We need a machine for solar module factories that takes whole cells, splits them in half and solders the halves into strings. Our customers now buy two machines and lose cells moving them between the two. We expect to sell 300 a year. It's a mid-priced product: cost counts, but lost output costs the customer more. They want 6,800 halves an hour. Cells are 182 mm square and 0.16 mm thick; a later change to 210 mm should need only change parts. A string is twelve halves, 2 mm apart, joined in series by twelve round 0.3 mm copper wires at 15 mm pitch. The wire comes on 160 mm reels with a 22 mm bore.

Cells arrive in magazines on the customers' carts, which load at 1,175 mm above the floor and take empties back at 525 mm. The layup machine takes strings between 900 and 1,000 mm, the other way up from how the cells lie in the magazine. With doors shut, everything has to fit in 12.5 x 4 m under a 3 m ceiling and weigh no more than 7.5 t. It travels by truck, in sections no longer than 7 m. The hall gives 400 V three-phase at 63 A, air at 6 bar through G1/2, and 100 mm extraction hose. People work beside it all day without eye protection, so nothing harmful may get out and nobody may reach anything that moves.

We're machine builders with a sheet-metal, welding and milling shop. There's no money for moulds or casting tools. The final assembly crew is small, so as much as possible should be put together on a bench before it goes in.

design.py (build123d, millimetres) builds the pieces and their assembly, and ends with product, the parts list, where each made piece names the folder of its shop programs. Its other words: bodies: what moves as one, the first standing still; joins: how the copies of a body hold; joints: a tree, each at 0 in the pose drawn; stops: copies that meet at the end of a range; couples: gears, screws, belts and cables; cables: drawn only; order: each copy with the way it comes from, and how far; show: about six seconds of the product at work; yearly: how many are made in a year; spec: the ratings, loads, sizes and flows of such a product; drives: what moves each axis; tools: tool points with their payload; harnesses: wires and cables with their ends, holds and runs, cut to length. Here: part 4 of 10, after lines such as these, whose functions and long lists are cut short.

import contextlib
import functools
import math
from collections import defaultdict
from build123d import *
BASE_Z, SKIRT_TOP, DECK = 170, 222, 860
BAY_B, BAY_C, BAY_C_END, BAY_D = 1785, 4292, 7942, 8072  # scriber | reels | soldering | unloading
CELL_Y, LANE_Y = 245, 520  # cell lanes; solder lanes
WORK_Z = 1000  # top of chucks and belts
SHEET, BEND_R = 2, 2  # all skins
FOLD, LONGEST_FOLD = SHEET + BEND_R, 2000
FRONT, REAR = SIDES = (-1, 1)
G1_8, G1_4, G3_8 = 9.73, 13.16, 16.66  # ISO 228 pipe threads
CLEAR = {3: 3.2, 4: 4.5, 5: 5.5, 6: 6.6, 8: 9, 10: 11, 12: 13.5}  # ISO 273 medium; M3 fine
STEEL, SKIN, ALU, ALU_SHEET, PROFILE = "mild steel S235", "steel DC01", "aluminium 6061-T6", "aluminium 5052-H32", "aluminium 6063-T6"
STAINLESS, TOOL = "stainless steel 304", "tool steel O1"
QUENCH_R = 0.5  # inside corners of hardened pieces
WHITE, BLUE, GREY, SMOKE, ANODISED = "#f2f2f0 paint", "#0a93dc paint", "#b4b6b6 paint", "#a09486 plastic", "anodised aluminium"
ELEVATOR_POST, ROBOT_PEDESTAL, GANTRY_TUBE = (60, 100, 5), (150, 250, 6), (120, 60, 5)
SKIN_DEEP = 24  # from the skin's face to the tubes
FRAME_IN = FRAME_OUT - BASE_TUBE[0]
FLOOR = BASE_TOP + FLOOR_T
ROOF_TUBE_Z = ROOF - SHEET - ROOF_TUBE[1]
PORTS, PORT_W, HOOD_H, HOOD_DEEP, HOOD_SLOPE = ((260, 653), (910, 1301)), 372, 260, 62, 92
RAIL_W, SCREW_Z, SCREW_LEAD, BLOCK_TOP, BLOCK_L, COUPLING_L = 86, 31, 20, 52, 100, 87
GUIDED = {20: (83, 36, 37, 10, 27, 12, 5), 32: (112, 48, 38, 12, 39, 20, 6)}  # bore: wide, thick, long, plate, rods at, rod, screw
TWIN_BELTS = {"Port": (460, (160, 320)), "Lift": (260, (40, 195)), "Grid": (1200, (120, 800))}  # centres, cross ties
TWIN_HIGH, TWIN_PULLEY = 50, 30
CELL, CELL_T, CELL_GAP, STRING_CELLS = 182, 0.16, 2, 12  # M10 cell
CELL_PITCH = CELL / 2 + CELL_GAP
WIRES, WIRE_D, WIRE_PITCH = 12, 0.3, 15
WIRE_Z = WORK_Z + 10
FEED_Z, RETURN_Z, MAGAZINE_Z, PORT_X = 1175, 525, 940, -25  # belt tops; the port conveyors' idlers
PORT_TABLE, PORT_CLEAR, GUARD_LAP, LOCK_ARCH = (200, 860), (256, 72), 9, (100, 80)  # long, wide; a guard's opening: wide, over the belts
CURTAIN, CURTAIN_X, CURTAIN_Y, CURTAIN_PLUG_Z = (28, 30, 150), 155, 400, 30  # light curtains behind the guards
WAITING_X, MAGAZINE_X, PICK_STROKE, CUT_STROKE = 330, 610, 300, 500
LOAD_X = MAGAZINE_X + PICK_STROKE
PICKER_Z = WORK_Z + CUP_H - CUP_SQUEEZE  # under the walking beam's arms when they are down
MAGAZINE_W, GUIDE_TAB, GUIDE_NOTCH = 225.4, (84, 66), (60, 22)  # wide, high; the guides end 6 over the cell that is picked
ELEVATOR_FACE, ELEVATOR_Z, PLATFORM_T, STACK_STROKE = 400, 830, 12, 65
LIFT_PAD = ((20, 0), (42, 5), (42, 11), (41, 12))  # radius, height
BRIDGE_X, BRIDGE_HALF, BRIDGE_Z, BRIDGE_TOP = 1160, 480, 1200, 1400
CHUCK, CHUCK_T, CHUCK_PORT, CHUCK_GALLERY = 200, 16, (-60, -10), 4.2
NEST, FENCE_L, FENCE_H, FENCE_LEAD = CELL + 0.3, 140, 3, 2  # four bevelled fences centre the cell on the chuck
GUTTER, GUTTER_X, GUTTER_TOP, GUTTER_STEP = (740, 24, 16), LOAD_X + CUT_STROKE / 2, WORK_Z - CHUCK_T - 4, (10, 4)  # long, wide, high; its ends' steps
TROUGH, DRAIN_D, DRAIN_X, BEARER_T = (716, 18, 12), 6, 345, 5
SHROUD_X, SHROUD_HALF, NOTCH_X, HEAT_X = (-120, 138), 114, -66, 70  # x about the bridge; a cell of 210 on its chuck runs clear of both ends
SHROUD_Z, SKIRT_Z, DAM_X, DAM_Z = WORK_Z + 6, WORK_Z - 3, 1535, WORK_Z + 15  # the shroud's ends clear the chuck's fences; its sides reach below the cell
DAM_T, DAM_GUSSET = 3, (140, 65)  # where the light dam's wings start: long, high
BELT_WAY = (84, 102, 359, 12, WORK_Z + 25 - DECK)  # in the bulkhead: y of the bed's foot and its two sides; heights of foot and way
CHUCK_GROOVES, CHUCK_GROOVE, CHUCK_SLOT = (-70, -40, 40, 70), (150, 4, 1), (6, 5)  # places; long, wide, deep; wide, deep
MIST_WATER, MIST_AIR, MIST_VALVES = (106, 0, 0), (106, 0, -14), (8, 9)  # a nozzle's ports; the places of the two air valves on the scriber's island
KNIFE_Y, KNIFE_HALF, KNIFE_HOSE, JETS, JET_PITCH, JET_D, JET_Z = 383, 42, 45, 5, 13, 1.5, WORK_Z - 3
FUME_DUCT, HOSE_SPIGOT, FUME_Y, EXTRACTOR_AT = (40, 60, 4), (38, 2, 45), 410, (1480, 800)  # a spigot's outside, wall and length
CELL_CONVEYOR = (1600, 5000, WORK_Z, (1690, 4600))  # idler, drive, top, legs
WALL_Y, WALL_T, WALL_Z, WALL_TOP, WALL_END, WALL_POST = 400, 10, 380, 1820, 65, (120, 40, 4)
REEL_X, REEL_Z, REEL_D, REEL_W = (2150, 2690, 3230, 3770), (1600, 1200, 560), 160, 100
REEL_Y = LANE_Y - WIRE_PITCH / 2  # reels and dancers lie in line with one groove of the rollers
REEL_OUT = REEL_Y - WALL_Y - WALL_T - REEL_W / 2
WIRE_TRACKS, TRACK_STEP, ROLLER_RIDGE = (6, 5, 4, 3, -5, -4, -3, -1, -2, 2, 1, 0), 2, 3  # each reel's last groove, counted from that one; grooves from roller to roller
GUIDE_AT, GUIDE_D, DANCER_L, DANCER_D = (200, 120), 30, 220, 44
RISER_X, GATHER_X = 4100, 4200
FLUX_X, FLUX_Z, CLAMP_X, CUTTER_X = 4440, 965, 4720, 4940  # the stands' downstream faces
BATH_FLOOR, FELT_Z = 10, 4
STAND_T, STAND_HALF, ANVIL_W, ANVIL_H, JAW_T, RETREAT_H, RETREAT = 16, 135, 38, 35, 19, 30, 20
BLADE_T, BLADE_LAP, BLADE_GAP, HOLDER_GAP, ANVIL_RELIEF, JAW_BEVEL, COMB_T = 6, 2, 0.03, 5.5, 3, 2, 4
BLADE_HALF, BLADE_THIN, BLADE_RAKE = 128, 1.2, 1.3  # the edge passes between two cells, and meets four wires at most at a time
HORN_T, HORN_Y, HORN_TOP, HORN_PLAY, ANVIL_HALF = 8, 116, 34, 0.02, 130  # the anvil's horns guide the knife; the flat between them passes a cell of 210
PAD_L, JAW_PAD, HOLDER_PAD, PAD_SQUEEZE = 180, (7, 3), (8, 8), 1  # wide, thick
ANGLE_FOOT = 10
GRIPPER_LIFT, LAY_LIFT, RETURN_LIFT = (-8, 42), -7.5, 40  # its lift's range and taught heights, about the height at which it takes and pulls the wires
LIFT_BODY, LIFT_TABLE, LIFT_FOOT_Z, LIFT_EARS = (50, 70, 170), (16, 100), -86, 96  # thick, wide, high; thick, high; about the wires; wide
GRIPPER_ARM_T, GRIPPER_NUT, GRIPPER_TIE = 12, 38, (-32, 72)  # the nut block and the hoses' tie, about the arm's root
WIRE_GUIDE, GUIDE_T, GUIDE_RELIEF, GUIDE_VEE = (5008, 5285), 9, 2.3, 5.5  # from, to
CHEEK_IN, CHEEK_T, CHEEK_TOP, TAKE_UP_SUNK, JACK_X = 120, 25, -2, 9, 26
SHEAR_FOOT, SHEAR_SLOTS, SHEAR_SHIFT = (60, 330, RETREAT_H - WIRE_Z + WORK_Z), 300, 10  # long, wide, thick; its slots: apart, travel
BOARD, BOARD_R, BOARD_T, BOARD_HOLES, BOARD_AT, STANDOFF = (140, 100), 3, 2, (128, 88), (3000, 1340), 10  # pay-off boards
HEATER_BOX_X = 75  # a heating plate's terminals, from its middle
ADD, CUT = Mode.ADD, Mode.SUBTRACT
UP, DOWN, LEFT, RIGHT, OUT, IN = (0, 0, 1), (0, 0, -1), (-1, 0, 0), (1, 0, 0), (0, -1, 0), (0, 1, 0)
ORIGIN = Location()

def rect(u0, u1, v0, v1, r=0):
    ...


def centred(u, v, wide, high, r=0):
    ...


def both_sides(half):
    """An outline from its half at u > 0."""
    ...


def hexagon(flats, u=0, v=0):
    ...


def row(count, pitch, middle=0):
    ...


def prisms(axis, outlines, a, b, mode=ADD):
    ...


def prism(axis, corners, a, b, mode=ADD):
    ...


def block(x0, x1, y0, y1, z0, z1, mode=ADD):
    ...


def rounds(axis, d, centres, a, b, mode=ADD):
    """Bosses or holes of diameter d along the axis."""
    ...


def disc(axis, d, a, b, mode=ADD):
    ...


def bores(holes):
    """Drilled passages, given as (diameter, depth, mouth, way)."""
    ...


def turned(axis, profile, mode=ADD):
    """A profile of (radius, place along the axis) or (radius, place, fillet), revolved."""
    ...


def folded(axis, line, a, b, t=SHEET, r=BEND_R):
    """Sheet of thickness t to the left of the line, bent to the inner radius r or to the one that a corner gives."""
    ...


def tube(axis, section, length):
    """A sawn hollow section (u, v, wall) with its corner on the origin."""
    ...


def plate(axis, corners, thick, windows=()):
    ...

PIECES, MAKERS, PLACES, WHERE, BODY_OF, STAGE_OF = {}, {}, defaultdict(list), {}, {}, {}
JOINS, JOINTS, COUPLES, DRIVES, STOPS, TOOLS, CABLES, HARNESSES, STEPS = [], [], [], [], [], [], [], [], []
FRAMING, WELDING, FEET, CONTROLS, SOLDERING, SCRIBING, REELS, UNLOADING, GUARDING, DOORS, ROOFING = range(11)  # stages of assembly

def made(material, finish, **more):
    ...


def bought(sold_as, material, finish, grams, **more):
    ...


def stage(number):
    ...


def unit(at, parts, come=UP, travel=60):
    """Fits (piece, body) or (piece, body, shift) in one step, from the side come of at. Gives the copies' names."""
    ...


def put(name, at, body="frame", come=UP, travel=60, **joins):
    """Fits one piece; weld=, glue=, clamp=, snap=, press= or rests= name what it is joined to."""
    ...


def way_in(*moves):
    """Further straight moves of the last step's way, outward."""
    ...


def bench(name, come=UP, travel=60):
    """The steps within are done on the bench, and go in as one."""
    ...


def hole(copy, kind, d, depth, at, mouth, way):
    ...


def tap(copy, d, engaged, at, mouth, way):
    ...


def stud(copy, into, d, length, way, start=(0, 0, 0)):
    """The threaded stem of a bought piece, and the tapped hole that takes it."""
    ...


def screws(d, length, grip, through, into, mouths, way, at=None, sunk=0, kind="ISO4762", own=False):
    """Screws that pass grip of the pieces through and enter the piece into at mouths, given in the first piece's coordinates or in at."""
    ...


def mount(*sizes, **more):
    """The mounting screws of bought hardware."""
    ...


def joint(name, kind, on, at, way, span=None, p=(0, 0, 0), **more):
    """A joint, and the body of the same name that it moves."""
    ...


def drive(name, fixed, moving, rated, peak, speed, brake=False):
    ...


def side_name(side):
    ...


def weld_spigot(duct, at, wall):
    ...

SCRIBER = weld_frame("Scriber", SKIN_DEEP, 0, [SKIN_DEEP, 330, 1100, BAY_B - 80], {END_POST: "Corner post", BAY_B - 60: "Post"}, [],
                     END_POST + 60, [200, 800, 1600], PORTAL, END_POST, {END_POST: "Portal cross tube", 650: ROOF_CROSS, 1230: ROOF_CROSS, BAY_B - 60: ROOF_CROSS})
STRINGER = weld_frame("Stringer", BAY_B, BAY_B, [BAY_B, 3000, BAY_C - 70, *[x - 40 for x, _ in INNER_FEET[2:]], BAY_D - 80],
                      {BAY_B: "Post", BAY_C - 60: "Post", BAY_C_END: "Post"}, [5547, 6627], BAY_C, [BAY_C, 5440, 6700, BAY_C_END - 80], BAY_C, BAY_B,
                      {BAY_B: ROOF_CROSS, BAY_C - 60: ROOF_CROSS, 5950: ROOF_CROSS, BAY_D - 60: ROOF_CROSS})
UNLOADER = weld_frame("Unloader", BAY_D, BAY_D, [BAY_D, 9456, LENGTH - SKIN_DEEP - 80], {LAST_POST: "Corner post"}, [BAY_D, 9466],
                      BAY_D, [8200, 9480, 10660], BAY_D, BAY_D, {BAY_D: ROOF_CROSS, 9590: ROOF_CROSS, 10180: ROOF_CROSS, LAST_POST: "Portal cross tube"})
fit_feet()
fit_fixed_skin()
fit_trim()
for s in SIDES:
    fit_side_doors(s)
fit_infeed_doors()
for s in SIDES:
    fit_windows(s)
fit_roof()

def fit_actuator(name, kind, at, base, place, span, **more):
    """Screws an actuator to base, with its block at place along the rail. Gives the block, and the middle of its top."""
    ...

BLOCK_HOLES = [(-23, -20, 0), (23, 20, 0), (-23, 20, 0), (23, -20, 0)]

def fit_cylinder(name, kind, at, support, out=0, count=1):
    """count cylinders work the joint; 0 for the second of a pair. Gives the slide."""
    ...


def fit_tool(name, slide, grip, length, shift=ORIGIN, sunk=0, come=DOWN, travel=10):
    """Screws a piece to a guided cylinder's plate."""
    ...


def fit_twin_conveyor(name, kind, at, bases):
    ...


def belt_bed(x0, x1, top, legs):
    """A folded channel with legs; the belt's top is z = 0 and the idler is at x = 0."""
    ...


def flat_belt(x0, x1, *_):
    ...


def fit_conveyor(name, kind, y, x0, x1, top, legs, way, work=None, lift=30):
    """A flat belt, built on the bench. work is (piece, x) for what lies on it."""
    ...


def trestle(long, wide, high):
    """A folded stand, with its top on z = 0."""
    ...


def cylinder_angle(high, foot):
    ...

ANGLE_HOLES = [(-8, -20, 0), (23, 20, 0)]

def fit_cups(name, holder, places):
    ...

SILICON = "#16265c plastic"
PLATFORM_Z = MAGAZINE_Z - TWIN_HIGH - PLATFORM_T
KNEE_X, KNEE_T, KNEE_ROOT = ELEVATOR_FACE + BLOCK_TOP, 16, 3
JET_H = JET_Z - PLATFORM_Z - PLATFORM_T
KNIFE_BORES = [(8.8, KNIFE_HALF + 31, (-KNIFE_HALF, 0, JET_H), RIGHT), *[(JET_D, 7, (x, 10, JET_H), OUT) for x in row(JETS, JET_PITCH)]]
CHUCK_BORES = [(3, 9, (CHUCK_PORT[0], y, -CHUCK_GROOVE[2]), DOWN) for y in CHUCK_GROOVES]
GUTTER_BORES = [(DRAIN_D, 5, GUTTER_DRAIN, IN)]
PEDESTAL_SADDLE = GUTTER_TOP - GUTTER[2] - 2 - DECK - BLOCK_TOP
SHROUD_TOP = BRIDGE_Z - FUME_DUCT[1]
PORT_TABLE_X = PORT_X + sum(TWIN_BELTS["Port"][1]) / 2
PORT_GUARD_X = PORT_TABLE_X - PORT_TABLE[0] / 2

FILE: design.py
def port_guard(foot, belts, top):
    """A bulkhead that passes only conveyors and magazines; its cheeks and roof reach forward to the port leaves."""
    half, high, deep = CELL_Y + PORT_W / 2 + GUARD_LAP, top + GUARD_LAP - foot, PORT_GUARD_X - SKIN_DEEP
    wide, over = PORT_CLEAR
    with BuildPart() as part:
        folded("Z", [(-half, deep), (-half, 0), (half, 0), (half, deep)], 0, high - FOLD)
        folded("X", [(deep, high), (0, high), (0, 0)], FOLD - half, half - FOLD)
        prisms("Y", [rect(*row(2, wide, s * CELL_Y), belts - TWIN_HIGH - SHEET - foot, belts + over - foot, 3) for s in SIDES], 0, SHEET, CUT)
        if foot == FLOOR:  # it slides in over the doors' guard lock
            prism("Y", both_sides([(LOCK_ARCH[0] / 2, 0), (LOCK_ARCH[0] / 2, LOCK_ARCH[1], 10)]), 0, SHEET, CUT)
    return part.part


@made(SKIN, WHITE)
def make_feed_port_guard():
    return port_guard(DECK, FEED_Z, PORTS[1][1])


@made(SKIN, "black paint")
def make_return_port_guard():
    return port_guard(FLOOR, RETURN_Z, PORTS[0][1])


def curtain_stick():
    """It stands on z = 0 and looks toward +y, over the conveyors' rails."""
    wide, deep, high = CURTAIN
    with BuildPart() as part:
        prism("Z", centred(0, 0, wide + 28, deep, 3), 0, 4)
        prism("Z", centred(0, 0, wide, deep, 3), 4, high)
        prism("Y", rect(-7, 7, TWIN_HIGH + 8, high - 12, 2), deep / 2 - 1, deep / 2, CUT)
    return part.part


@bought("safety light curtain sender, type 4, resolution 14, field 80, 24 V 2 W, with screws", "aluminium", "yellow paint", 180)
def make_curtain_sender():
    return curtain_stick()


@bought("safety light curtain receiver, type 4, resolution 14, field 80, 24 V 3 W, with screws", "aluminium", "yellow paint", 190)
def make_curtain_receiver():
    return curtain_stick()


@made(STEEL, "black paint")
def make_elevator_post():
    return tube("Z", ELEVATOR_POST, 1000)


@made(ALU, ANODISED)
def make_elevator_knee():
    top = PLATFORM_Z - ELEVATOR_Z
    with BuildPart() as part:
        prism("X", both_sides([(85, -40, 4), (85, -10, 4), (40, -10, 9), (40, top)]), 0, KNEE_T)  # its wings carry the hanging cables and hoses
        prism("Y", [(0, 0), (KNEE_T, 0), (KNEE_T, top - 14, KNEE_ROOT), (110, top - 14), (110, top), (0, top)], -40, 40)
    return part.part

@made(ALU, ANODISED)
def make_elevator_platform():
    with BuildPart() as part:
        prism("Z", centred(0, 0, 250, 790, 10), 0, PLATFORM_T)
        rounds("Z", 30, [(0, s * CELL_Y) for s in SIDES], 0, PLATFORM_T, CUT)
        prism("Z", centred(40, 0, 110, 190, 15), 0, PLATFORM_T, CUT)
        prisms("Z", [centred(s * x, s * (KNIFE_Y + 12), 16, 40, 8) for s in SIDES for x in (-KNIFE_HALF - 4, KNIFE_HALF + KNIFE_HOSE)], 0, PLATFORM_T, CUT)  # ways for the eyes' leads and the knives' hoses
    return part.part


STACK_LIFT = "electric cylinder 42 with stepper and self-locking lead screw, stroke 65, 200 N, with screws"


@bought(STACK_LIFT, "aluminium and steel", "black paint", 800)
def make_stack_lift():
    with BuildPart() as part:
        prism("Z", centred(0, 0, 42, 76, 4), -8, 0)
        prism("Z", centred(0, 0, 38, 38, 4), -105, -8)
        prism("Z", centred(0, 0, 42, 42, 5), -150, -105)
        disc("Z", 16.1, -100, 0, CUT)
    return part.part


@bought(STACK_LIFT, "steel", "stainless steel", 150)
def make_stack_lift_rod():
    with BuildPart() as part:
        turned("Z", [(0, -98), (8, -98), (8, 48), (4, 48), (4, 57), (0, 57)])
    return part.part


@made("acetal (POM)", "white plastic")
def make_lift_pad():
    with BuildPart() as part:
        turned("Z", [(0, 0), *LIFT_PAD, (0, LIFT_PAD[-1][1])])
    return part.part


@made(ALU, ANODISED)
def make_air_knife():
    high = JET_H + 9
    with BuildPart() as part:  # a gallery feeds five jets, which blow to +y between the top cells
        prism("Y", both_sides([(22, 0), (22, high - 30, 8), (KNIFE_HALF, high - 22), (KNIFE_HALF, high, 3)]), -10, 10)
        bores(KNIFE_BORES)
    return part.part


@bought("miniature photo-eye with background suppression, 20 to 80, 24 V, with lead and screws", "PBT-GF30", "blue plastic", 25)
def make_stack_eye():
    with BuildPart() as part:  # screwed on toward -x; it looks to +y at the top cell's edge
        prism("X", rect(-10, 10, -12, 9, 1.5), 0, 8)
        rounds("Y", 4, [(4, z) for z in (-3, 3)], 9.5, 10, CUT)
    return part.part


@made(ALU_SHEET, ANODISED)
def make_magazine():
    inner, (wide, high), (notch, deep) = CELL / 2 + 0.5, GUIDE_TAB, GUIDE_NOTCH
    with BuildPart() as part:
        prism("Z", centred(0, 0, MAGAZINE_W, MAGAZINE_W, 8), 0, SHEET)
        prisms("Z", [centred(s * 107, 0, 40, wide + 6) for s in SIDES] + [centred(0, s * 107, wide + 6, 40) for s in SIDES], 0, SHEET, CUT)
        for axis, across in ("XY", "YX"):  # forked guide tabs; the air knife blows between the prongs
            folded(axis, [(-inner - SHEET, high), (-inner - SHEET, 0), (inner + SHEET, 0), (inner + SHEET, high)], -wide / 2, wide / 2)
            prism(across, centred(0, high, notch, 2 * deep, 5), -inner - SHEET, inner + SHEET, CUT)
        disc("Z", 100, 0, SHEET, CUT)
    return part.part


@bought("stack of 150 solar cells M10 on a backing plate", "silicon", SILICON, 1900, prop=True)
def make_cell_stack():
    with BuildPart() as part:
        disc("Z", 80, -4, 0)  # boss in the magazine's floor
        prism("Z", centred(0, 0, CELL - 6, CELL - 6, 8), 0, 3)
        prism("Z", centred(0, 0, CELL, CELL, 8), 3, 3 + 150 * CELL_T)
    return part.part


@made(ALU, ANODISED)
def make_picker_angle():
    return cylinder_angle(88, rect(-110, 34, -29, 29, 4))


@made(ALU, ANODISED)
def make_walking_beam():
    half = (PICK_STROKE + CUT_STROKE) / 2 + 20
    return plate("Z", centred(0, 0, 40, 2 * half, 4), -20, [centred(0, y, 18, 130, 9) for y in (-290, -130, 130, 290)])


@made(ALU, ANODISED)
def make_picker_arm():
    return plate("Z", centred(0, 0, 36, 2 * (CELL_Y + 16), 10), 8, [centred(0, s * 130, 10, 160, 5) for s in SIDES])


@made(ALU, ANODISED)
def make_chuck_pedestal():
    high = WORK_Z - CHUCK_T - DECK - BLOCK_TOP
    with BuildPart() as part:
        prism("Z", centred(0, 0, 72, 58, 6), 0, high)
        prism("Z", centred(0, 0, 72, GUTTER[1] + 3), PEDESTAL_SADDLE, high, CUT)  # the gutter passes through
    return part.part


@made(ALU, "black anodised aluminium")
def make_drip_gutter():
    """It lies under the chuck's slot over the whole stroke, and keeps water, grit and beam from the ball screw. Its top is z = 0."""
    (long, wide, high), (step, rise) = GUTTER, GUTTER_STEP
    with BuildPart() as part:
        prism("Y", both_sides([(long / 2 - step, -high), (long / 2 - step, rise - high), (long / 2, rise - high), (long / 2, 0)]), -wide / 2, wide / 2)
        prism("Z", centred(0, 0, *TROUGH[:2], 7), -TROUGH[2], 0, CUT)
        bores(GUTTER_BORES)
    return part.part


@made(STEEL, WHITE)
def make_gutter_bearer():  # it straddles the carrier's actuator
    seat, half = GUTTER_TOP - GUTTER[2] + GUTTER_STEP[1] - DECK, GUTTER[1] / 2 + 0.2
    return plate("X", both_sides([(48, 92, 10), (48, 0), (64, 0), (64, seat + 8, 10), (half, seat + 8), (half, seat)]), BEARER_T)


@made(ALU, "black anodised aluminium")
def make_cutting_chuck():
    (long, wide, deep), (slot, slot_deep) = CHUCK_GROOVE, CHUCK_SLOT
    with BuildPart() as part:  # hard anodised; the cell lies on z = 0
        prism("Z", centred(0, 0, CHUCK, CHUCK, 6), -CHUCK_T, 0)
        fence = [(NEST / 2, 0), (CHUCK / 2, 0), (CHUCK / 2, FENCE_H), (NEST / 2 + FENCE_LEAD, FENCE_H), (NEST / 2, FENCE_H - FENCE_LEAD)]
        for axis in "XY":
            prisms(axis, [[(s * u, z) for u, z in fence] for s in SIDES], -FENCE_L / 2, FENCE_L / 2)
        prism("Z", centred(0, 0, CHUCK, slot), -slot_deep, FENCE_H, CUT)  # the water runs along this slot into the gutter
        prisms("Z", [centred(0, y, long, wide, wide / 2) for y in CHUCK_GROOVES], -deep, 0, CUT)  # vacuum grooves
        bores(CHUCK_BORES)
        rounds("Y", CHUCK_GALLERY, [CHUCK_PORT], -CHUCK / 2, CHUCK / 2, CUT)  # a sealed screw shuts its inner end
    return part.part


@made(STEEL, WHITE)
def make_laser_bridge():
    return plate("X", rect(-BRIDGE_HALF, BRIDGE_HALF, 0, BRIDGE_TOP - BRIDGE_Z), 20, [centred(0, 100, 220, 100, 20)])


@made(STEEL, WHITE)
def make_fume_duct():  # the posts shut its ends; it draws fume and mist from between the two beams
    return tube("Y", FUME_DUCT, 2 * BRIDGE_HALF)


@made(SKIN, "black paint")
def make_beam_shroud():
    """It hangs under the fume duct round both beams of a lane; the chuck runs between its sides."""
    x0, x1, low, skirt = SHROUD_X[0], SHROUD_X[1] - BEND_R, SHROUD_Z - SHROUD_TOP, SKIRT_Z - SHROUD_TOP
    with BuildPart() as part:
        folded("X", [(SHROUD_HALF, skirt), (SHROUD_HALF, 0), (-SHROUD_HALF, 0), (-SHROUD_HALF, skirt)], x0 + FOLD, x1)
        folded("Y", [(x1, 0), (x0, 0), (x0, low)], FOLD - SHROUD_HALF, SHROUD_HALF - FOLD)
        rounds("Z", 30, [(NOTCH_X, 0)], -SHEET, 0, CUT)
        prisms("Z", [centred(0, 0, 24, 54, 10), rect(HEAT_X - 23, x1 + 30, -23, 23, 20), rect(100, x1 + 30, 53, 67, 6)], -SHEET, 0, CUT)  # ways for fume, heating head and nozzle
    return part.part


@made(SKIN, "black paint")
def make_shroud_cap():
    """It shuts the shroud's end, and the slots by which that slides past heating head and nozzle."""
    end = SHROUD_X[1] + SHEET
    with BuildPart() as part:
        folded("Y", [(end, SHROUD_Z - SHROUD_TOP), (end, SHEET), (HEAT_X, SHEET)], -SHROUD_HALF - FOLD, SHROUD_HALF + FOLD)
        prisms("Z", [rect(0, HEAT_X + 23, -23, 23, 20), rect(0, 115, 53, 67, 6)], 0, SHEET, CUT)
    return part.part


@made(STEEL, WHITE)
def make_light_dam():
    """It straddles the carrier's actuator and catches the rays that pass under the shroud's cap; the walking beam lifts the halves over it."""
    half, back, top, low = SHROUD_HALF + 32, BRIDGE_X + SHROUD_X[1] + SHEET - DAM_X, DAM_Z - DECK, SKIRT_Z - DECK
    root = top - DAM_GUSSET[1]
    with BuildPart() as part:
        folded("Z", [(back, -half), (DAM_T, -half), (DAM_T, half), (back, half)], root, top, DAM_T, DAM_T)
        prism("Y", [(back, root), (-20, root), (-DAM_GUSSET[0], low), (back, low)], -half, half, CUT)  # the hoses pass under its wings
        prism("X", rect(-95, 95, 0, root), 0, DAM_T)
        prism("X", both_sides([(48, 0), (48, 100, 10)]), 0, DAM_T, CUT)
    return part.part


@made(SKIN, WHITE)
def make_laser_bulkhead():  # it shuts the laser cell off from the reel bay
    foot, inner, outer, low, high = BELT_WAY
    return plate("X", both_sides([(foot, 0), (foot, low), (inner, low), (inner, high, 5), (outer, high, 5), (outer, 0), (FRAME_IN, 0), (FRAME_IN, ROOF_TUBE_Z - DECK)]), SHEET)


@bought("galvo scan head with f-theta lens 160 and isolator, for a 30 W pulsed fibre laser, with screws", "aluminium", "black paint", 2600)
def make_notching_head():
    with BuildPart() as part:  # screwed on toward -x
        prism("X", rect(-70, 70, 0, 110, 5), 0, 8)
        prism("Z", rect(8, 104, -50, 50, 6), 0, 110)
        rounds("Z", 84, [(56, 0)], -45, 0)
        rounds("Z", 70, [(56, 0)], -45, -41, CUT)
        rounds("Z", 36, [(56, 0)], 110, 300)
        rounds("Z", 14, [(56, 0)], 300, 350)
    return part.part


FOCUS_STAGE = "dovetail focus stage 70 x 130 with self-locking screw, travel 30, with screws"


@bought(FOCUS_STAGE, "aluminium", "black paint", 380)
def make_focus_stage():
    with BuildPart() as part:
        prism("Z", [(0, -35), (10, -35), (10, -12), (17, -16), (17, 16), (10, 12), (10, 35), (0, 35)], -65, 65)
        rounds("Z", 14, [(9, 0)], 65, 85)
    return part.part


@bought(FOCUS_STAGE, "aluminium", "aluminium", 200)
def make_focus_slider():
    with BuildPart() as part:
        prism("Z", [(30, -35), (10.1, -35), (10.1, -12.2), (17.1, -16.2), (17.1, 16.2), (10.1, 12.2), (10.1, 35), (30, 35)], -32, 32)
    return part.part


@bought("laser heating head with collimating, shaping and focusing lenses, 300 W, with screws", "aluminium", "#c9a64a paint", 1500)
def make_heating_head():
    with BuildPart() as part:  # origin on the beam
        block(-30, -22, -35, 35, -30, 30)
        block(-22, 0, -20, 20, -30, 30)
        turned("Z", [(0, -170), (12, -170), (12, -175), (15, -175), (22, -135), (22, -90), (19, -90), (19, -80), (22, -80), (22, -40), (20, -40), (20, 60), (22, 60), (22, 100), (12, 110), (12, 170), (6, 170), (6, 210), (0, 210)])
    return part.part


@bought("air and water mist nozzle 0.3 on a stalk, stud M8", STAINLESS, "stainless steel", 180)
def make_mist_nozzle():
    with BuildPart() as part:
        disc("X", 8, -12, 0)
        disc("X", 12, 0, 106)
        block(90, 106, -6, 6, MIST_AIR[2] - 6, 6)  # ports for water and air
        rounds("Z", 10, [(98, 0)], -150, 0)
        block(90, 106, -68, 8, -166, -150)
        rounds("Z", 9, [(98, -60)], -182, -166)
        rounds("Z", 3, [(98, -60)], -200, -182)
    return part.part


def case_with_feet(long, wide, high):
    """A bought unit that stands on two flanges along x."""
    with BuildPart() as part:
        prism("Z", centred(0, 0, long, wide, 4), 0, high)
        block(10 - long / 2, long / 2 - 10, -wide / 2 - 20, wide / 2 + 20, 0, 3)
        prisms("X", [centred(0, z, 0.6 * wide, 4) for z in row(5, high / 8, high / 2)], long / 2 - 3, long / 2, CUT)
    return part.part


def stand_on(name, at, base, long, wide):
    mount(5, 10, 3, put(name, at, travel=15), base, [(x, y, 0) for x in row(2, long - 50) for y in row(2, wide + 22)], DOWN)


@bought("continuous fibre laser 300 W, air cooled, 230 V 1.1 kW, gate and 0 to 10 V inputs, two-channel interlock, with screws", "steel", "dark grey paint", 20000)
def make_heating_laser():
    return case_with_feet(440, 380, 135)


@bought("pulsed fibre laser 30 W with marking card, 24 V 180 W, two-channel interlock, with screws", "aluminium", "black paint", 5000)
def make_notching_laser():
    return case_with_feet(290, 215, 95)


@bought("enclosed power supply 230 V to 24 V 20 A 480 W, two outputs fused at 10 A, with screws", "aluminium", "aluminium", 1600)
def make_laser_supply():
    return case_with_feet(240, 130, 65)


@bought("fume extractor with HEPA filter, 230 V 450 W, 400 m3/h, with screws", "steel", "light grey paint", 24000)
def make_fume_extractor():
    with BuildPart() as part:
        add(case_with_feet(340, 300, 400))
        disc("Z", HOSE_SPIGOT[0], 400, 440)
        disc("Z", HOSE_SPIGOT[0] - 4, 380, 440, CUT)
        prisms("Z", [centred(0, 0, HOSE_SPIGOT[0] - 2, 1.5), centred(0, 0, 1.5, HOSE_SPIGOT[0] - 2)], 438, 440)  # keeps shards out of the filter
    return part.part


@bought("deionised water tank 10 L with dosing pump 24 V, run input, level switch and return filter, with screws", "HDPE", "white plastic", 2400)
def make_water_unit():
    with BuildPart() as part:
        prism("Z", centred(0, 0, 240, 200, 25), 0, 250)
        block(-110, 110, -120, 120, 0, 3)
        rounds("Z", 70, [(-60, 0)], 250, 275)
        prism("Z", centred(55, 0, 80, 110, 8), 250, 320)
    return part.part


@made(ALU_SHEET, ANODISED)
def make_cell_bed():
    return belt_bed(*CELL_CONVEYOR)


@bought("conveyor belt 215 x 1 x 6960, antistatic polyurethane", "rubber PU", "white plastic", 1500)
def make_cell_belt():
    return flat_belt(*CELL_CONVEYOR)


@bought("heating plate 500 x 170, 230 V 400 W with thermostat and thermal fuse, with screws", "aluminium", "aluminium", 1300)
def make_dryer_plate():
    with BuildPart() as part:
        prism("Z", centred(0, 0, 500, 170, 6), -5.2, 0)
        prism("Z", centred(HEATER_BOX_X, 0, 50, 30, 3), -26, -5.2)  # ceramic terminal block
    return part.part


@bought("fifteen split solar cells M10", "silicon", SILICON, 180, prop=True)
def make_split_cells():
    with BuildPart() as part:
        prisms("Z", [centred(x, y, CELL, CELL / 2, 3) for x in row(15, 226) for y in row(2, CELL_PITCH)], 0, CELL_T)
    return part.part


def fit_scriber():
    deck, floor = SCRIBER["deck"], SCRIBER["floor"]
    stage(WELDING)
    low = put("Return trestle", Pos(PORT_TABLE_X, 0, RETURN_Z - TWIN_HIGH), come=LEFT, travel=400, weld=floor)
    high = put("Feed trestle", Pos(PORT_TABLE_X, 0, FEED_Z - TWIN_HIGH), weld=deck)
    post = put("Elevator post", Pos(ELEVATOR_FACE - 60, -50, FLOOR), weld=[floor, deck])
    posts = SCRIBER["laser"] = [put("Short post", Pos(BRIDGE_X - 30, s * (BRIDGE_HALF + 40) - 40, DECK), weld=deck) for s in SIDES]
    bridge = put("Laser bridge", Pos(BRIDGE_X - 10, 0, BRIDGE_Z), weld=posts)
    duct_z = BRIDGE_Z - FUME_DUCT[1]
    duct = put("Fume duct", Pos(BRIDGE_X - FUME_DUCT[0] / 2, -BRIDGE_HALF, duct_z), come=RIGHT, weld=[*posts, bridge])
    weld_spigot(duct, Pos(BRIDGE_X + FUME_DUCT[0] / 2, FUME_Y, (duct_z + BRIDGE_Z) / 2), FUME_DUCT[2])
    for y in (v for s in SIDES for v in row(2, 30, s * CELL_Y)):
        hole(duct, "clear", 20, FUME_DUCT[2], ORIGIN, (BRIDGE_X, y, duct_z), UP)
    put("Laser bulkhead", Pos(BAY_B - 11, 0, DECK), come=LEFT, travel=70, weld=[deck, SCRIBER["roof"][BAY_B - 60], *[SCRIBER["post"][BAY_B - 60, s] for s in SIDES]])
    for s in SIDES:
        put("Light dam", Pos(DAM_X, s * CELL_Y, DECK), weld=deck)
    bearers = {s: [put("Gutter bearer", Pos(x - BEARER_T / 2, s * CELL_Y, DECK), weld=deck) for x in row(2, GUTTER[0] - 2 * GUTTER_STEP[0] + BEARER_T + 1, GUTTER_X)] for s in SIDES}

    stage(CONTROLS)
    for s in SIDES:
        stand_on("Heating laser", Pos(1030, s * 340, FLOOR), floor, 440, 380)
        way_in((0, s * 410, 100))
        stand_on("Notching laser", Pos(620, s * 700, FLOOR), floor, 290, 215)
    stand_on("Laser supply", Pos(980, 800, FLOOR), floor, 240, 130)
    way_in((0, 0, 100))
    stand_on("Fume extractor", Pos(*EXTRACTOR_AT, FLOOR), floor, 340, 300)
    stand_on("Water unit", Pos(950, -760, FLOOR), floor, 240, 200)
    way_in((0, 0, 100))
    for table in (low, high):  # a hand or a magazine in the beams stops all axes and lasers of the scriber; only the guarded port belts run on
        for s, name in zip(SIDES, ("Curtain sender", "Curtain receiver")):
            stick = put(name, WHERE[table] * Pos(CURTAIN_X - PORT_TABLE_X, s * CURTAIN_Y, 0) * Rot(0, 0, 90 + 90 * s), travel=15)
            mount(4, 10, 4, stick, table, [(x, 0, 0) for x in row(2, CURTAIN[0] + 14)], DOWN)

    for s in SIDES:
        carrier, y = f"{side_name(s)} carrier", s * CELL_Y
        stage(SOLDERING)
        nut, top = fit_actuator(carrier, "Carrier", Pos(LOAD_X - 70, y, DECK), deck, 70, [0, CUT_STROKE])
        way = [(0, -s * 22, 0), (203, 0, 0), (0, 0, 170), (710, 0, 0), (0, 0, -68), (1815, 0, 0)]  # it comes from the solder bay, over the robots' table and through the bulkhead
        fit_conveyor(f"{side_name(s)} cell belt", "Cell", y, *CELL_CONVEYOR, way, ("Split cells", 3295), lift=5)
        stage(SCRIBING)
        pedestal = put("Chuck pedestal", top, carrier)
        put("Drip gutter", Pos(GUTTER_X, y, GUTTER_TOP), travel=30, rests=bearers[s])
        way_in((-420, 0, 0))
        chuck = put("Cutting chuck", Pos(LOAD_X, y, WORK_Z), carrier)
        screws(6, 90, WORK_Z - DECK - BLOCK_TOP - 7, [chuck, pedestal], nut, BLOCK_HOLES[:2], DOWN, at=top, sunk=7)
        screws(5, 10, 0, [chuck], chuck, [(CHUCK_PORT[0], -s * CHUCK / 2, CHUCK_PORT[1])], (0, s, 0), kind="ISO7380")
        put("Whole cell", Pos(LOAD_X, y, WORK_Z), carrier, travel=10, rests=chuck)
        TOOLS.append({"on": chuck, "at": [LOAD_X, y, WORK_Z], "payload_kg": 0.02})

    nut, top = fit_actuator("elevator", "Elevator", Plane((ELEVATOR_FACE, 0, 290), UP, RIGHT).location, post, ELEVATOR_Z - 290, [RETURN_Z - MAGAZINE_Z, FEED_Z - MAGAZINE_Z])
    knee = put("Elevator knee", Pos(KNEE_X, 0, ELEVATOR_Z), "elevator", RIGHT)
    screws(6, 20, KNEE_T - 5, knee, nut, BLOCK_HOLES, DOWN, at=top, sunk=5)
    way_in((120, 0, 0))
    with bench("elevator platform"):
        platform = put("Elevator platform", Pos(MAGAZINE_X, 0, PLATFORM_Z), "elevator")
        for s in SIDES:
            side, y = side_name(s), s * CELL_Y
            lift, at = f"{side} stack lift", Pos(MAGAZINE_X, y, PLATFORM_Z)
            case, rod = unit(at, [("Stack lift", "elevator"), ("Stack lift rod", lift)], DOWN, 70)
            mount(5, 16, 8, case, platform, [(x, v, 0) for x in row(2, 26) for v in row(2, 60)], UP)
            pad = put("Lift pad", at * Pos(0, 0, 48), lift)
            stud(rod, pad, 8, 9, UP, (0, 0, 48))
            joint(lift, "slide", "elevator", at, UP, [0, STACK_STROKE])
            drive(lift, case, rod, 200, 300, 50, True)
            knife = put("Air knife", Pos(MAGAZINE_X, s * KNIFE_Y, PLATFORM_Z + PLATFORM_T) * Rot(0, 0, 90 + 90 * s), "elevator")
            screws(5, 20, PLATFORM_T, platform, knife, [(x, 0, 0) for x in row(2, 26)], UP, at=WHERE[knife])
            tap(knife, G1_8, 6, WHERE[knife], (-KNIFE_HALF, 0, JET_H), RIGHT)
            mount(3, 12, 8, put("Stack eye", WHERE[knife] * Pos(KNIFE_HALF, 0, JET_H), "elevator", RIGHT, 20), knife, [(0, v, -5) for v in row(2, 12)], LEFT)
            belts = fit_twin_conveyor(f"{side} lift belt", "Lift", Pos(MAGAZINE_X - TWIN_BELTS["Lift"][0] / 2, y, MAGAZINE_Z), [platform] * 2)
            put("Magazine", Pos(MAGAZINE_X, y, MAGAZINE_Z), "elevator", rests=belts)
            put("Cell stack", Pos(MAGAZINE_X, y, MAGAZINE_Z + SHEET), lift, rests=pad)
    way_in((0, 0, 600), (260, 0, 0))
    screws(8, 30, PLATFORM_T, platform, knee, [(-108, -25, 0), (-108, 25, 0), (-64, 0, 0)], DOWN)
    TOOLS.append({"on": platform, "at": [MAGAZINE_X, 0, MAGAZINE_Z], "payload_kg": 5})
    for s in SIDES:
        side, y = side_name(s), s * CELL_Y
        fit_twin_conveyor(f"{side} return belt", "Port", Pos(PORT_X, y, RETURN_Z), [low] * 2)
        belts = fit_twin_conveyor(f"{side} feed belt", "Port", Pos(PORT_X, y, FEED_Z), [high] * 2)
        if s == FRONT:  # the next magazine waits for the elevator
            put("Cell stack", Pos(WAITING_X, y, FEED_Z + SHEET), rests=put("Magazine", Pos(WAITING_X, y, FEED_Z), rests=belts))

        head_copy = put("Notching head", Pos(BRIDGE_X - 10, y, BRIDGE_Z + 20) * Rot(0, 0, 180), come=RIGHT)
        mount(6, 16, 8, head_copy, bridge, [(0, v, z) for v in row(2, 120) for z in (35, 95)], LEFT)
        focus, at = f"{side} focus", Pos(BRIDGE_X + 10, y, BRIDGE_Z + 100)
        base, slider = unit(at, [("Focus stage", "frame"), ("Focus slider", focus)], RIGHT)
        mount(5, 12, 4, base, bridge, [(0, v, z) for v in row(2, 52) for z in row(2, 112)], LEFT, sunk=6)
        joint(focus, "slide", "frame", at, UP, [-15, 15], (14, 0, 0), holds_by=[base, slider])
        mount(5, 16, 8, put("Heating head", at * Pos(60, 0, 0), focus, RIGHT), slider, [(-30, v, z) for v in row(2, 56) for z in row(2, 44)], LEFT)
        stud(put("Mist nozzle", Pos(BRIDGE_X + 10, y + 60, BRIDGE_Z + 20), come=RIGHT, travel=150), bridge, 8, 12, LEFT)
        shroud = put("Beam shroud", Pos(BRIDGE_X, y, duct_z), come=LEFT, travel=300)
        screws(5, 10, SHEET, shroud, duct, [(0, v, 0) for v in row(2, 110)], UP, kind="ISO7380")
        way_in((0, 0, -100), (250, 0, 0))
        cap = put("Shroud cap", WHERE[shroud], come=RIGHT, travel=120)
        screws(3, 6, SHEET, cap, shroud, [(SHROUD_X[1] - 30, v, 0) for v in row(2, 170)], DOWN)  # four full threads in the sheet
        way_in((60, 0, 0))

    middle = LOAD_X + (PICK_STROKE + CUT_STROKE) / 2
    stage(SOLDERING)
    nut, top = fit_actuator("picker", "Carrier", Pos(LOAD_X - 70, 0, DECK), deck, middle - LOAD_X + 70, [-PICK_STROKE, 0])
    way_in((0, -100, 0))
    angle = put("Picker angle", top * Rot(0, 0, 90), "picker")
    way_in((100, 20, 0))
    screws(6, 12, 3.5, angle, nut, ANGLE_HOLES, DOWN, sunk=6.5, kind="ISO7380")
    stage(SCRIBING)
    with bench("walking beam", IN, 15):
        slide = fit_cylinder("picker lift", "Short", Pos(middle, 0, PICKER_Z - 20) * Rot(0, 0, 90) * Rot(180, 0, 0), angle, out=20)
        beam = fit_tool("Walking beam", slide, 12, 20, sunk=8)
    way_in((0, 75, 0), (-1800, 0, 0))
    for what, x in zip(("loading", "unloading"), row(2, PICK_STROKE + CUT_STROKE, middle)):
        with bench(f"{what} arm"):
            arm = put("Picker arm", Pos(x, 0, PICKER_Z + 20), "picker lift")
            fit_cups("Cup spider", arm, [Pos(0, s * CELL_Y, 0) for s in SIDES])
        way_in((-100, 0, 0))
        screws(5, 20, 8, arm, beam, [(s * 10, s * 10, 0) for s in SIDES], DOWN)
    TOOLS.append({"on": beam, "at": [middle, 0, WORK_Z + 20], "payload_kg": 0.05})

    stage(GUARDING)
    for name, z, table in (("Return", FLOOR, low), ("Feed", DECK, high)):
        guard = put(f"{name} port guard", Pos(PORT_GUARD_X, 0, z) * Rot(0, 0, 90), come=IN, travel=180)
        screws(5, 10, SHEET, guard, table, [(-PORT_TABLE[0] / 2, s * CURTAIN_Y, -25) for s in SIDES], RIGHT, at=WHERE[table], kind="ISO7380")


fit_scriber()

# ---------------------------------------------------------------- Reel walls


@made(STEEL, WHITE)
def make_wall_post():
    return tube("Z", WALL_POST, ROOF_TUBE_Z - FLOOR)


@made(ALU_SHEET, ANODISED)
def make_reel_wall():
    with BuildPart() as part:
        prism("Y", rect(WALL_END, BAY_C - BAY_B - WALL_END, 0, WALL_TOP - WALL_Z, 10), 0, WALL_T)
        rounds("Y", 44, [(x - BAY_B, z - WALL_Z) for x in REEL_X for z in REEL_Z], 0, WALL_T, CUT)
        prisms("Y", [centred(x + 40 - BAY_B, 930 - WALL_Z, 420, 220, 30) for x in REEL_X], 0, WALL_T, CUT)  # hand holes to the cell belt
    return part.part


PAY_OFF = "pay-off gear motor 70 flange, 24 V 15 W, 60 rpm, with snap mandrel 22 and screws"


@bought(PAY_OFF, "aluminium and steel", "black paint", 900)
def make_reel_motor():
    with BuildPart() as part:  # origin on the wall's outer face; the mandrel points to -y
        prism("Y", centred(0, 0, 70, 70, 6), WALL_T, WALL_T + 32)
        disc("Y", 62, WALL_T + 32, WALL_T + 95)
        disc("Y", 15.1, WALL_T, WALL_T + 30, CUT)
    return part.part


@bought(PAY_OFF, "steel", "steel", 450)
def make_reel_mandrel():
    with BuildPart() as part:
        end = -REEL_OUT - REEL_W
        turned("Y", [(0, WALL_T + 28), (7.5, WALL_T + 28), (7.5, WALL_T - 0.1), (20, WALL_T - 0.1), (20, -REEL_OUT), (10.95, -REEL_OUT), (10.95, end), (11.5, end), (9, end - 14), (0, end - 14)])
        rounds("Y", 5, [(16, 0)], -REEL_OUT - 8, -REEL_OUT)  # driving pin
    return part.part


@bought("reel 160 x 100, bore 22, with 4 kg of solder-coated copper wire 0.3", "ABS and copper", "#c8ccd0 plastic", 4300)
def make_wire_reel():
    with BuildPart() as part:
        r = REEL_D / 2
        turned("Y", [(11, 0), (r, 0), (r, -8), (r - 18, -8), (r - 18, 8 - REEL_W), (r, 8 - REEL_W), (r, -REEL_W), (r - 8, -REEL_W), (r - 10, 4 - REEL_W), (26, 4 - REEL_W), (24, -REEL_W), (11, -REEL_W)])
        rounds("Y", 5.2, [(16, 0)], -10, 0, CUT)
    return part.part


def wire_roller():
    ridge, tracks = GUIDE_D / 2 + ROLLER_RIDGE, row(WIRES, -WIRE_PITCH, WALL_Y + WALL_T - LANE_Y)
    grooves = [corner for y in tracks for corner in ((GUIDE_D / 2, y), (ridge, y - WIRE_PITCH / 2))]  # a V for each wire
    turned("Y", [(0, 9), (5, 9), (5, 0), (22, 0), (22, -6), (6, -6), (6, -13), (ridge, -13), (ridge, tracks[0] + WIRE_PITCH / 2), *grooves, (ridge, -207), (0, -207)])


TENSIONER = "wire tensioner with twelve-groove guide roller, sprung dancer arm 220 and angle sensor, 1 to 3 N, stud M10"


@bought(TENSIONER, "aluminium", "aluminium", 380)
def make_tensioner():
    with BuildPart() as part:
        wire_roller()
        disc("Y", 7, 0, WALL_T + 4)  # the sensor's connector ends the stud
    return part.part


@bought(TENSIONER, "aluminium and ceramic", "black plastic", 70)
def make_dancer():
    with BuildPart() as part:
        middle = -REEL_OUT - REEL_W / 2
        prism("Y", both_sides([(6, -DANCER_L - 8, 5), (13, 14, 12)]), -12.9, -6.1)
        disc("Y", 12.1, -13, -6, CUT)
        rounds("Y", 8, [(0, -DANCER_L)], middle, -12)
        rounds("Y", DANCER_D, [(0, -DANCER_L)], middle - 4, middle + 4)
        for y in (middle - 6, middle + 4):
            rounds("Y", DANCER_D + 8, [(0, -DANCER_L)], y, y + 2)
    return part.part


@bought("cantilever guide roller 30 x 190, twelve V grooves at 15, ball bearings, stud M10", "aluminium", "aluminium", 330)
def make_guide_roller():
    with BuildPart() as part:
        wire_roller()
    return part.part


@made("FR4", "green plastic")
def make_reel_board():  # it reads twelve dancers and pulses their twelve motors
    with BuildPart() as part:
        prism("Z", centred(0, 0, *BOARD, BOARD_R), 0, BOARD_T)
    return part.part


@bought("hexagon stand-off M3 x 10, male and female", "brass", "nickel", 2)
def make_board_standoff():
    with BuildPart() as part:
        prism("Z", hexagon(5.5), 0, STANDOFF)
        disc("Z", 3, -6, 0)
    return part.part


def fit_reel_board(s, wall):
    at, corners = Plane((BOARD_AT[0], s * WALL_Y, BOARD_AT[1]), (s, 0, 0), (0, -s, 0)).location, [(x, y, 0) for x in row(2, BOARD_HOLES[0]) for y in row(2, BOARD_HOLES[1])]
    posts = unit(at, [("Board standoff", "frame", Pos(*corner)) for corner in corners], UP, 10)
    board = put("Reel board", at * Pos(0, 0, STANDOFF), travel=20)
    for post, corner in zip(posts, corners):
        stud(post, wall, 3, 6, DOWN)
        screws(3, 6, BOARD_T, board, post, [corner], DOWN)


def wire_path(s, k, x, z):
    """A wire from its reel round the dancer, over the guide rollers and on to the cutter. It moves over to its track at 3.5 degrees at most."""
    r, y0, y = GUIDE_D / 2 + WIRE_D, s * REEL_Y, s * (REEL_Y + WIRE_TRACKS[k] * WIRE_PITCH)
    gx, gz, last = x + GUIDE_AT[0], z + GUIDE_AT[1], REEL_X[-1] + GUIDE_AT[0]
    low, wheel = gz - DANCER_L, DANCER_D / 2 + WIRE_D
    path = [((x, y0, z - REEL_D / 2 + 17.5), (1, 0, -0.3)), ((gx, y0, low - wheel), RIGHT), ((gx + wheel, y0, low), UP), ((gx - r, y0, gz), UP)]
    for n, u in enumerate(u for u in REEL_X if u >= x):
        groove = y0 + math.copysign(min(abs(y - y0), n * TRACK_STEP * WIRE_PITCH), y - y0)
        path.append(((u + GUIDE_AT[0], groove, gz + r), RIGHT))
    if z > WIRE_Z:
        path += [((last + r, groove, gz), DOWN), ((GATHER_X - r, y, WIRE_Z + r), DOWN), ((GATHER_X, y, WIRE_Z), RIGHT)]
    else:
        path += [((RISER_X, y, gz + r), RIGHT), ((RISER_X + r, y, gz + 2 * r), UP), ((RISER_X + r, y, WIRE_Z - r), UP), ((RISER_X + 2 * r, y, WIRE_Z), RIGHT)]
    return {"d": WIRE_D, "finish": "tin", "through": [["frame", p, way] for p, way in path + [((CUTTER_X + ANVIL_W, y, WIRE_Z), RIGHT)]]}

def fit_reel_wall(s):
    def on_wall(x, z):
        return Pos(x, s * (WALL_Y + WALL_T), z) * Rot(0, 0, 90 + 90 * s)
    stage(WELDING)
    posts = [put("Wall post", Pos(x, s * (WALL_Y - 20) - 20, FLOOR), come=come, travel=200, weld=[STRINGER["floor"], STRINGER["roof"][cross]])
             for x, cross, come in ((BAY_B, BAY_B, RIGHT), (BAY_C - WALL_POST[0], BAY_C - 60, LEFT))]
    stage(REELS)
    with bench(f"{side_name(s)} reel wall", (0, s, 0), 100):
        board, r = put("Reel wall", Pos(BAY_B, s * (WALL_Y + WALL_T / 2) - WALL_T / 2, WALL_Z)), GUIDE_D / 2 + WIRE_D
        for k, (z, x) in enumerate((z, x) for z in REEL_Z for x in REEL_X):
            reel, dancer, at, pivot = f"{side_name(s)} reel {k + 1}", f"{side_name(s)} dancer {k + 1}", on_wall(x, z), on_wall(x + GUIDE_AT[0], z + GUIDE_AT[1])
            motor, mandrel = unit(at, [("Reel motor", "frame"), ("Reel mandrel", reel)], IN, 160)
            mount(5, 40, 32, motor, board, [(u, WALL_T, v) for u in row(2, 56) for v in row(2, 56)], OUT)
            put("Wire reel", at * Pos(0, -REEL_OUT, 0), reel, OUT, 130, snap=mandrel)
            joint(reel, "hinge", "frame", at, (0, s, 0), p=(0, WALL_T + 15, 0))
            drive(reel, motor, mandrel, 1.5, 3, 360)
            stud(unit(pivot, [("Tensioner", "frame"), ("Dancer", dancer)], OUT, 20)[0], board, 10, 9, IN)
            joint(dancer, "hinge", "frame", pivot, (0, -s, 0), [-10, 25], (0, -10, 0), holds_by="load")
            CABLES.append(wire_path(s, k, x, z))
        for x, z in ((RISER_X, REEL_Z[-1] + GUIDE_AT[1] + 2 * r), (RISER_X + 2 * r, WIRE_Z - r), (GATHER_X, WIRE_Z + r)):
            stud(put("Guide roller", on_wall(x, z), come=OUT, travel=20), board, 10, 9, IN)
        fit_reel_board(s, board)
    for post, x in zip(posts, (BAY_B + WALL_END + 25, BAY_C - WALL_END - 25)):
        screws(8, 30, WALL_T, board, post, [(x, s * WALL_Y, z) for z in (WALL_Z + 100, WALL_TOP - 100)], (0, -s, 0), at=ORIGIN)


for s in SIDES:
    fit_reel_wall(s)


# ---------------------------------------------------------------- Wire stations: flux, stretch clamp, cutter, gripper
# Jaws, anvils and stands are drawn about the wire's height, on the stand's downstream face.

KNIFE_EDGE = ANVIL_W - GUIDED[20][1] / 2 + BLADE_GAP
COMB_SLOTS = [centred(y, 4, 1, 9) for y in row(WIRES, WIRE_PITCH)]
JAW_WEB, JAW_LIP, LIP_UNDER, JAW_ROOT, NOSE_BEVEL, NOSE_L, UPPER_JAW_T = (12, 18), 9, -1.4, 1, 6, 29, 12
CLAMP_JAW_T = JAW_T - JAW_PAD[1] + PAD_SQUEEZE
KNIFE_TIP, KNIFE_BEVEL = (KNIFE_EDGE, -BLADE_HALF, -JAW_T - BLADE_LAP), (1, BLADE_RAKE / (2 * BLADE_HALF), -1)  # the bevel's lowest point and its normal
HORN_SLOTS = [rect(KNIFE_EDGE - BLADE_GAP - HORN_T - HORN_PLAY, KNIFE_EDGE, *sorted((s * (HORN_Y - 1), s * (BLADE_HALF + 2))), QUENCH_R) for s in SIDES]


@made(STEEL, WHITE)
def make_flux_trestle():
    return trestle(130, 260, FLUX_Z - DECK)


@made("PP", "white plastic")
def make_flux_bath():
    with BuildPart() as part:
        prism("Z", centred(0, 0, 120, 260, 8), 0, 40)
        prism("Z", centred(0, 0, 100, 200, 10), BATH_FLOOR, 40, CUT)
        prism("Z", centred(0, 0, 19.6, 213.6, 4.5), FELT_Z, 40, CUT)  # the felt is squeezed into this
    return part.part


@made("felt", "#e9e4d6 plastic")
def make_flux_felt():  # it wicks flux up to the slits in which the wires run
    wires = WIRE_Z - FLUX_Z - FELT_Z
    return plate("X", rect(-107, 107, 0, wires + 12), 20, [rect(y - 0.5, y + 0.5, wires, wires + 12) for y in row(WIRES, WIRE_PITCH)])


def press_stand(foot, sole):
    with BuildPart() as part:
        prism("X", both_sides([(STAND_HALF, foot), (STAND_HALF, 45, 8), (50, 120, 8)]), -STAND_T, 0)
        prisms("X", [rect(-112, 112, -12, 18, 6), rect(-105, 105, foot + sole, -48, 8)], -STAND_T, 0, CUT)
    return part.part


@made(ALU, ANODISED)
def make_clamp_stand():
    return press_stand(DECK - WIRE_Z, 18)


@made(ALU, ANODISED)
def make_cutter_stand():
    return press_stand(DECK + RETREAT_H - WIRE_Z, 18)


@made(ALU, ANODISED)
def make_shear_foot():  # its slots set the blade to the gap between the cells
    long, wide, thick = SHEAR_FOOT
    return plate("Z", centred(0, 0, long, wide, 6), thick, [centred(0, y, SHEAR_SHIFT + CLEAR[8], CLEAR[8], CLEAR[8] / 2) for y in row(2, SHEAR_SLOTS)])


@made(TOOL, "ground steel")
def make_anvil():  # its far top edge is the lower blade
    top, back, horn = -WIRE_D / 2, ANVIL_W - ANVIL_RELIEF, ANVIL_W - HORN_T
    with BuildPart() as part:
        prism("Y", [(0, -ANVIL_H), (back, -ANVIL_H), (back, -BLADE_T, 1), (ANVIL_W, -BLADE_T), (ANVIL_W, HORN_TOP), (horn, HORN_TOP), (horn, top, JAW_ROOT), (JAW_BEVEL, top), (0, top - JAW_BEVEL)], -ANVIL_HALF, ANVIL_HALF)
        prism("X", both_sides([(HORN_Y, top, HORN_T), (HORN_Y, HORN_TOP)]), JAW_BEVEL, ANVIL_W, CUT)
    return part.part


@made(TOOL, "ground steel")
def make_wire_comb():
    return plate("X", rect(-110, 110, -ANVIL_H, 8, 2), -COMB_T, COMB_SLOTS)


@made(TOOL, "ground steel")
def make_clamp_jaw():
    with BuildPart() as part:
        prism("Y", both_sides([(15 - JAW_BEVEL, -CLAMP_JAW_T), (15, JAW_BEVEL - CLAMP_JAW_T), (15, 0)]), *row(2, PAD_L + 6))
    return part.part


@made("rubber PU", "#c98a2a plastic")
def make_jaw_pad():  # it meets the wires before the piston bottoms, and evens out the grip
    return plate("Z", centred(0, 0, JAW_PAD[0], PAD_L), -JAW_PAD[1])


@made("foam", "#b5482a plastic")
def make_holder_pad():  # it holds the wires on the anvil before the edge meets them
    return plate("Z", centred(0, 0, HOLDER_PAD[0], PAD_L), -HOLDER_PAD[1])


@made(TOOL, "ground steel")
def make_knife():
    tip, holder, thin, back = KNIFE_TIP[2], HOLDER_GAP - JAW_T, KNIFE_EDGE + BLADE_THIN, KNIFE_EDGE + BLADE_T
    with BuildPart() as part:
        prism("Y", [(-15, 0), (-15, holder), (KNIFE_EDGE, holder, JAW_ROOT), (KNIFE_EDGE, tip - 1), (thin, tip - 1), (thin, holder, JAW_ROOT), (back, holder), (back, 0)], -BLADE_HALF, BLADE_HALF)
        split(bisect_by=Plane(KNIFE_TIP, z_dir=KNIFE_BEVEL), keep=Keep.BOTTOM)
        prisms("Z", HORN_SLOTS, tip, 0, CUT)
    return part.part


@made(ALU, "black anodised aluminium")
def make_wire_guide():
    """The cut wires' tails slide in its V grooves from the cutter to where they are laid. It lies on the solder belt's cheeks."""
    long, root = WIRE_GUIDE[1] - WIRE_GUIDE[0], GUIDE_T - GUIDE_VEE
    with BuildPart() as part:  # hard anodised
        prism("Z", rect(0, long, -CHEEK_IN - CHEEK_T, CHEEK_IN + CHEEK_T, 4), 0, GUIDE_T)
        block(0, long, -CHEEK_IN, CHEEK_IN, 0, GUIDE_RELIEF, CUT)
        prisms("X", [[(y, root), (y + GUIDE_VEE, GUIDE_T), (y - GUIDE_VEE, GUIDE_T)] for y in row(WIRES, WIRE_PITCH)], 0, long, CUT)
    return part.part


RETREAT_SLIDE = "twin air cylinder 2 x 16 with slide table, stroke 20, crossed rollers, two reed switches, with screws"


@bought(RETREAT_SLIDE, "aluminium", "aluminium", 520)
def make_retreat_slide():
    with BuildPart() as part:
        prism("X", both_sides([(65, 0), (65, 8), (40, 8), (40, 15)]), -70, 40)
    return part.part


@bought(RETREAT_SLIDE, "steel", "nickel", 450)
def make_retreat_table():
    with BuildPart() as part:
        prism("X", both_sides([(40.1, 15.1), (40.1, 9), (48, 9), (48, RETREAT_H)]), -45, 40)
    return part.part


@made(ALU, ANODISED)
def make_gripper_angle():
    face, tie, half = GRIPPER_ARM_T / 2 + LIFT_BODY[0] - GRIPPER_NUT, GRIPPER_TIE[0] - GRIPPER_NUT, LIFT_EARS / 2
    with BuildPart() as part:  # on the nut block; the lift stands against it, and hoses and cable are tied to the foot's wings
        prism("Z", [(x, y, r) for y, x, r in both_sides([(half, face + 20, 4), (half, tie + 14, 9), (90, tie + 14, 4), (90, tie - 14, 4)])], 0, ANGLE_FOOT)
        block(face, face + 14, -half, half, ANGLE_FOOT, 90)
    return part.part


LIFT_SLIDE = "electric slide actuator 70, stroke 50, ball screw lead 6, stepper servo motor 24 V 36 W with spring-applied brake and IO-Link, 200 N, ball guide for 77 N m, with screws"
LIFT_TABLE_Z = LIFT_FOOT_Z + 20 - GRIPPER_LIFT[0]


@bought(LIFT_SLIDE, "aluminium and steel", "aluminium", 2100)
def make_gripper_lift():
    (thick, wide, high), table = LIFT_BODY, LIFT_TABLE[0]
    top = LIFT_FOOT_Z + high
    with BuildPart() as part:  # origin on the table's face; it is screwed on toward +x
        prism("Z", rect(table + 0.5, thick, -wide / 2, wide / 2, 2), LIFT_FOOT_Z, top)
        prism("Z", [(x, y) for y, x in both_sides([(15, 7), (15, 10), (12, 13), (12, table + 1)])], LIFT_FOOT_Z, top)  # guide rail
        prism("X", rect(-LIFT_EARS / 2, LIFT_EARS / 2, LIFT_FOOT_Z, LIFT_FOOT_Z + 78, 3), thick - 8, thick)
        prism("Z", centred(thick - 21, 0, 42, 42, 5), top, top + 70)  # motor
        prism("Z", centred(thick - 21, 0, 38, 38, 5), top + 70, top + 105)  # brake and encoder
    return part.part


@bought(LIFT_SLIDE, "steel", "nickel", 650)
def make_gripper_lift_table():
    thick, high = LIFT_TABLE
    with BuildPart() as part:
        prism("Z", [(x, y) for y, x in both_sides([(LIFT_BODY[1] / 2, 0), (LIFT_BODY[1] / 2, thick), (12.05, thick), (12.05, 13), (15.05, 10), (15.05, 6.95)])], LIFT_TABLE_Z, LIFT_TABLE_Z + high)
    return part.part
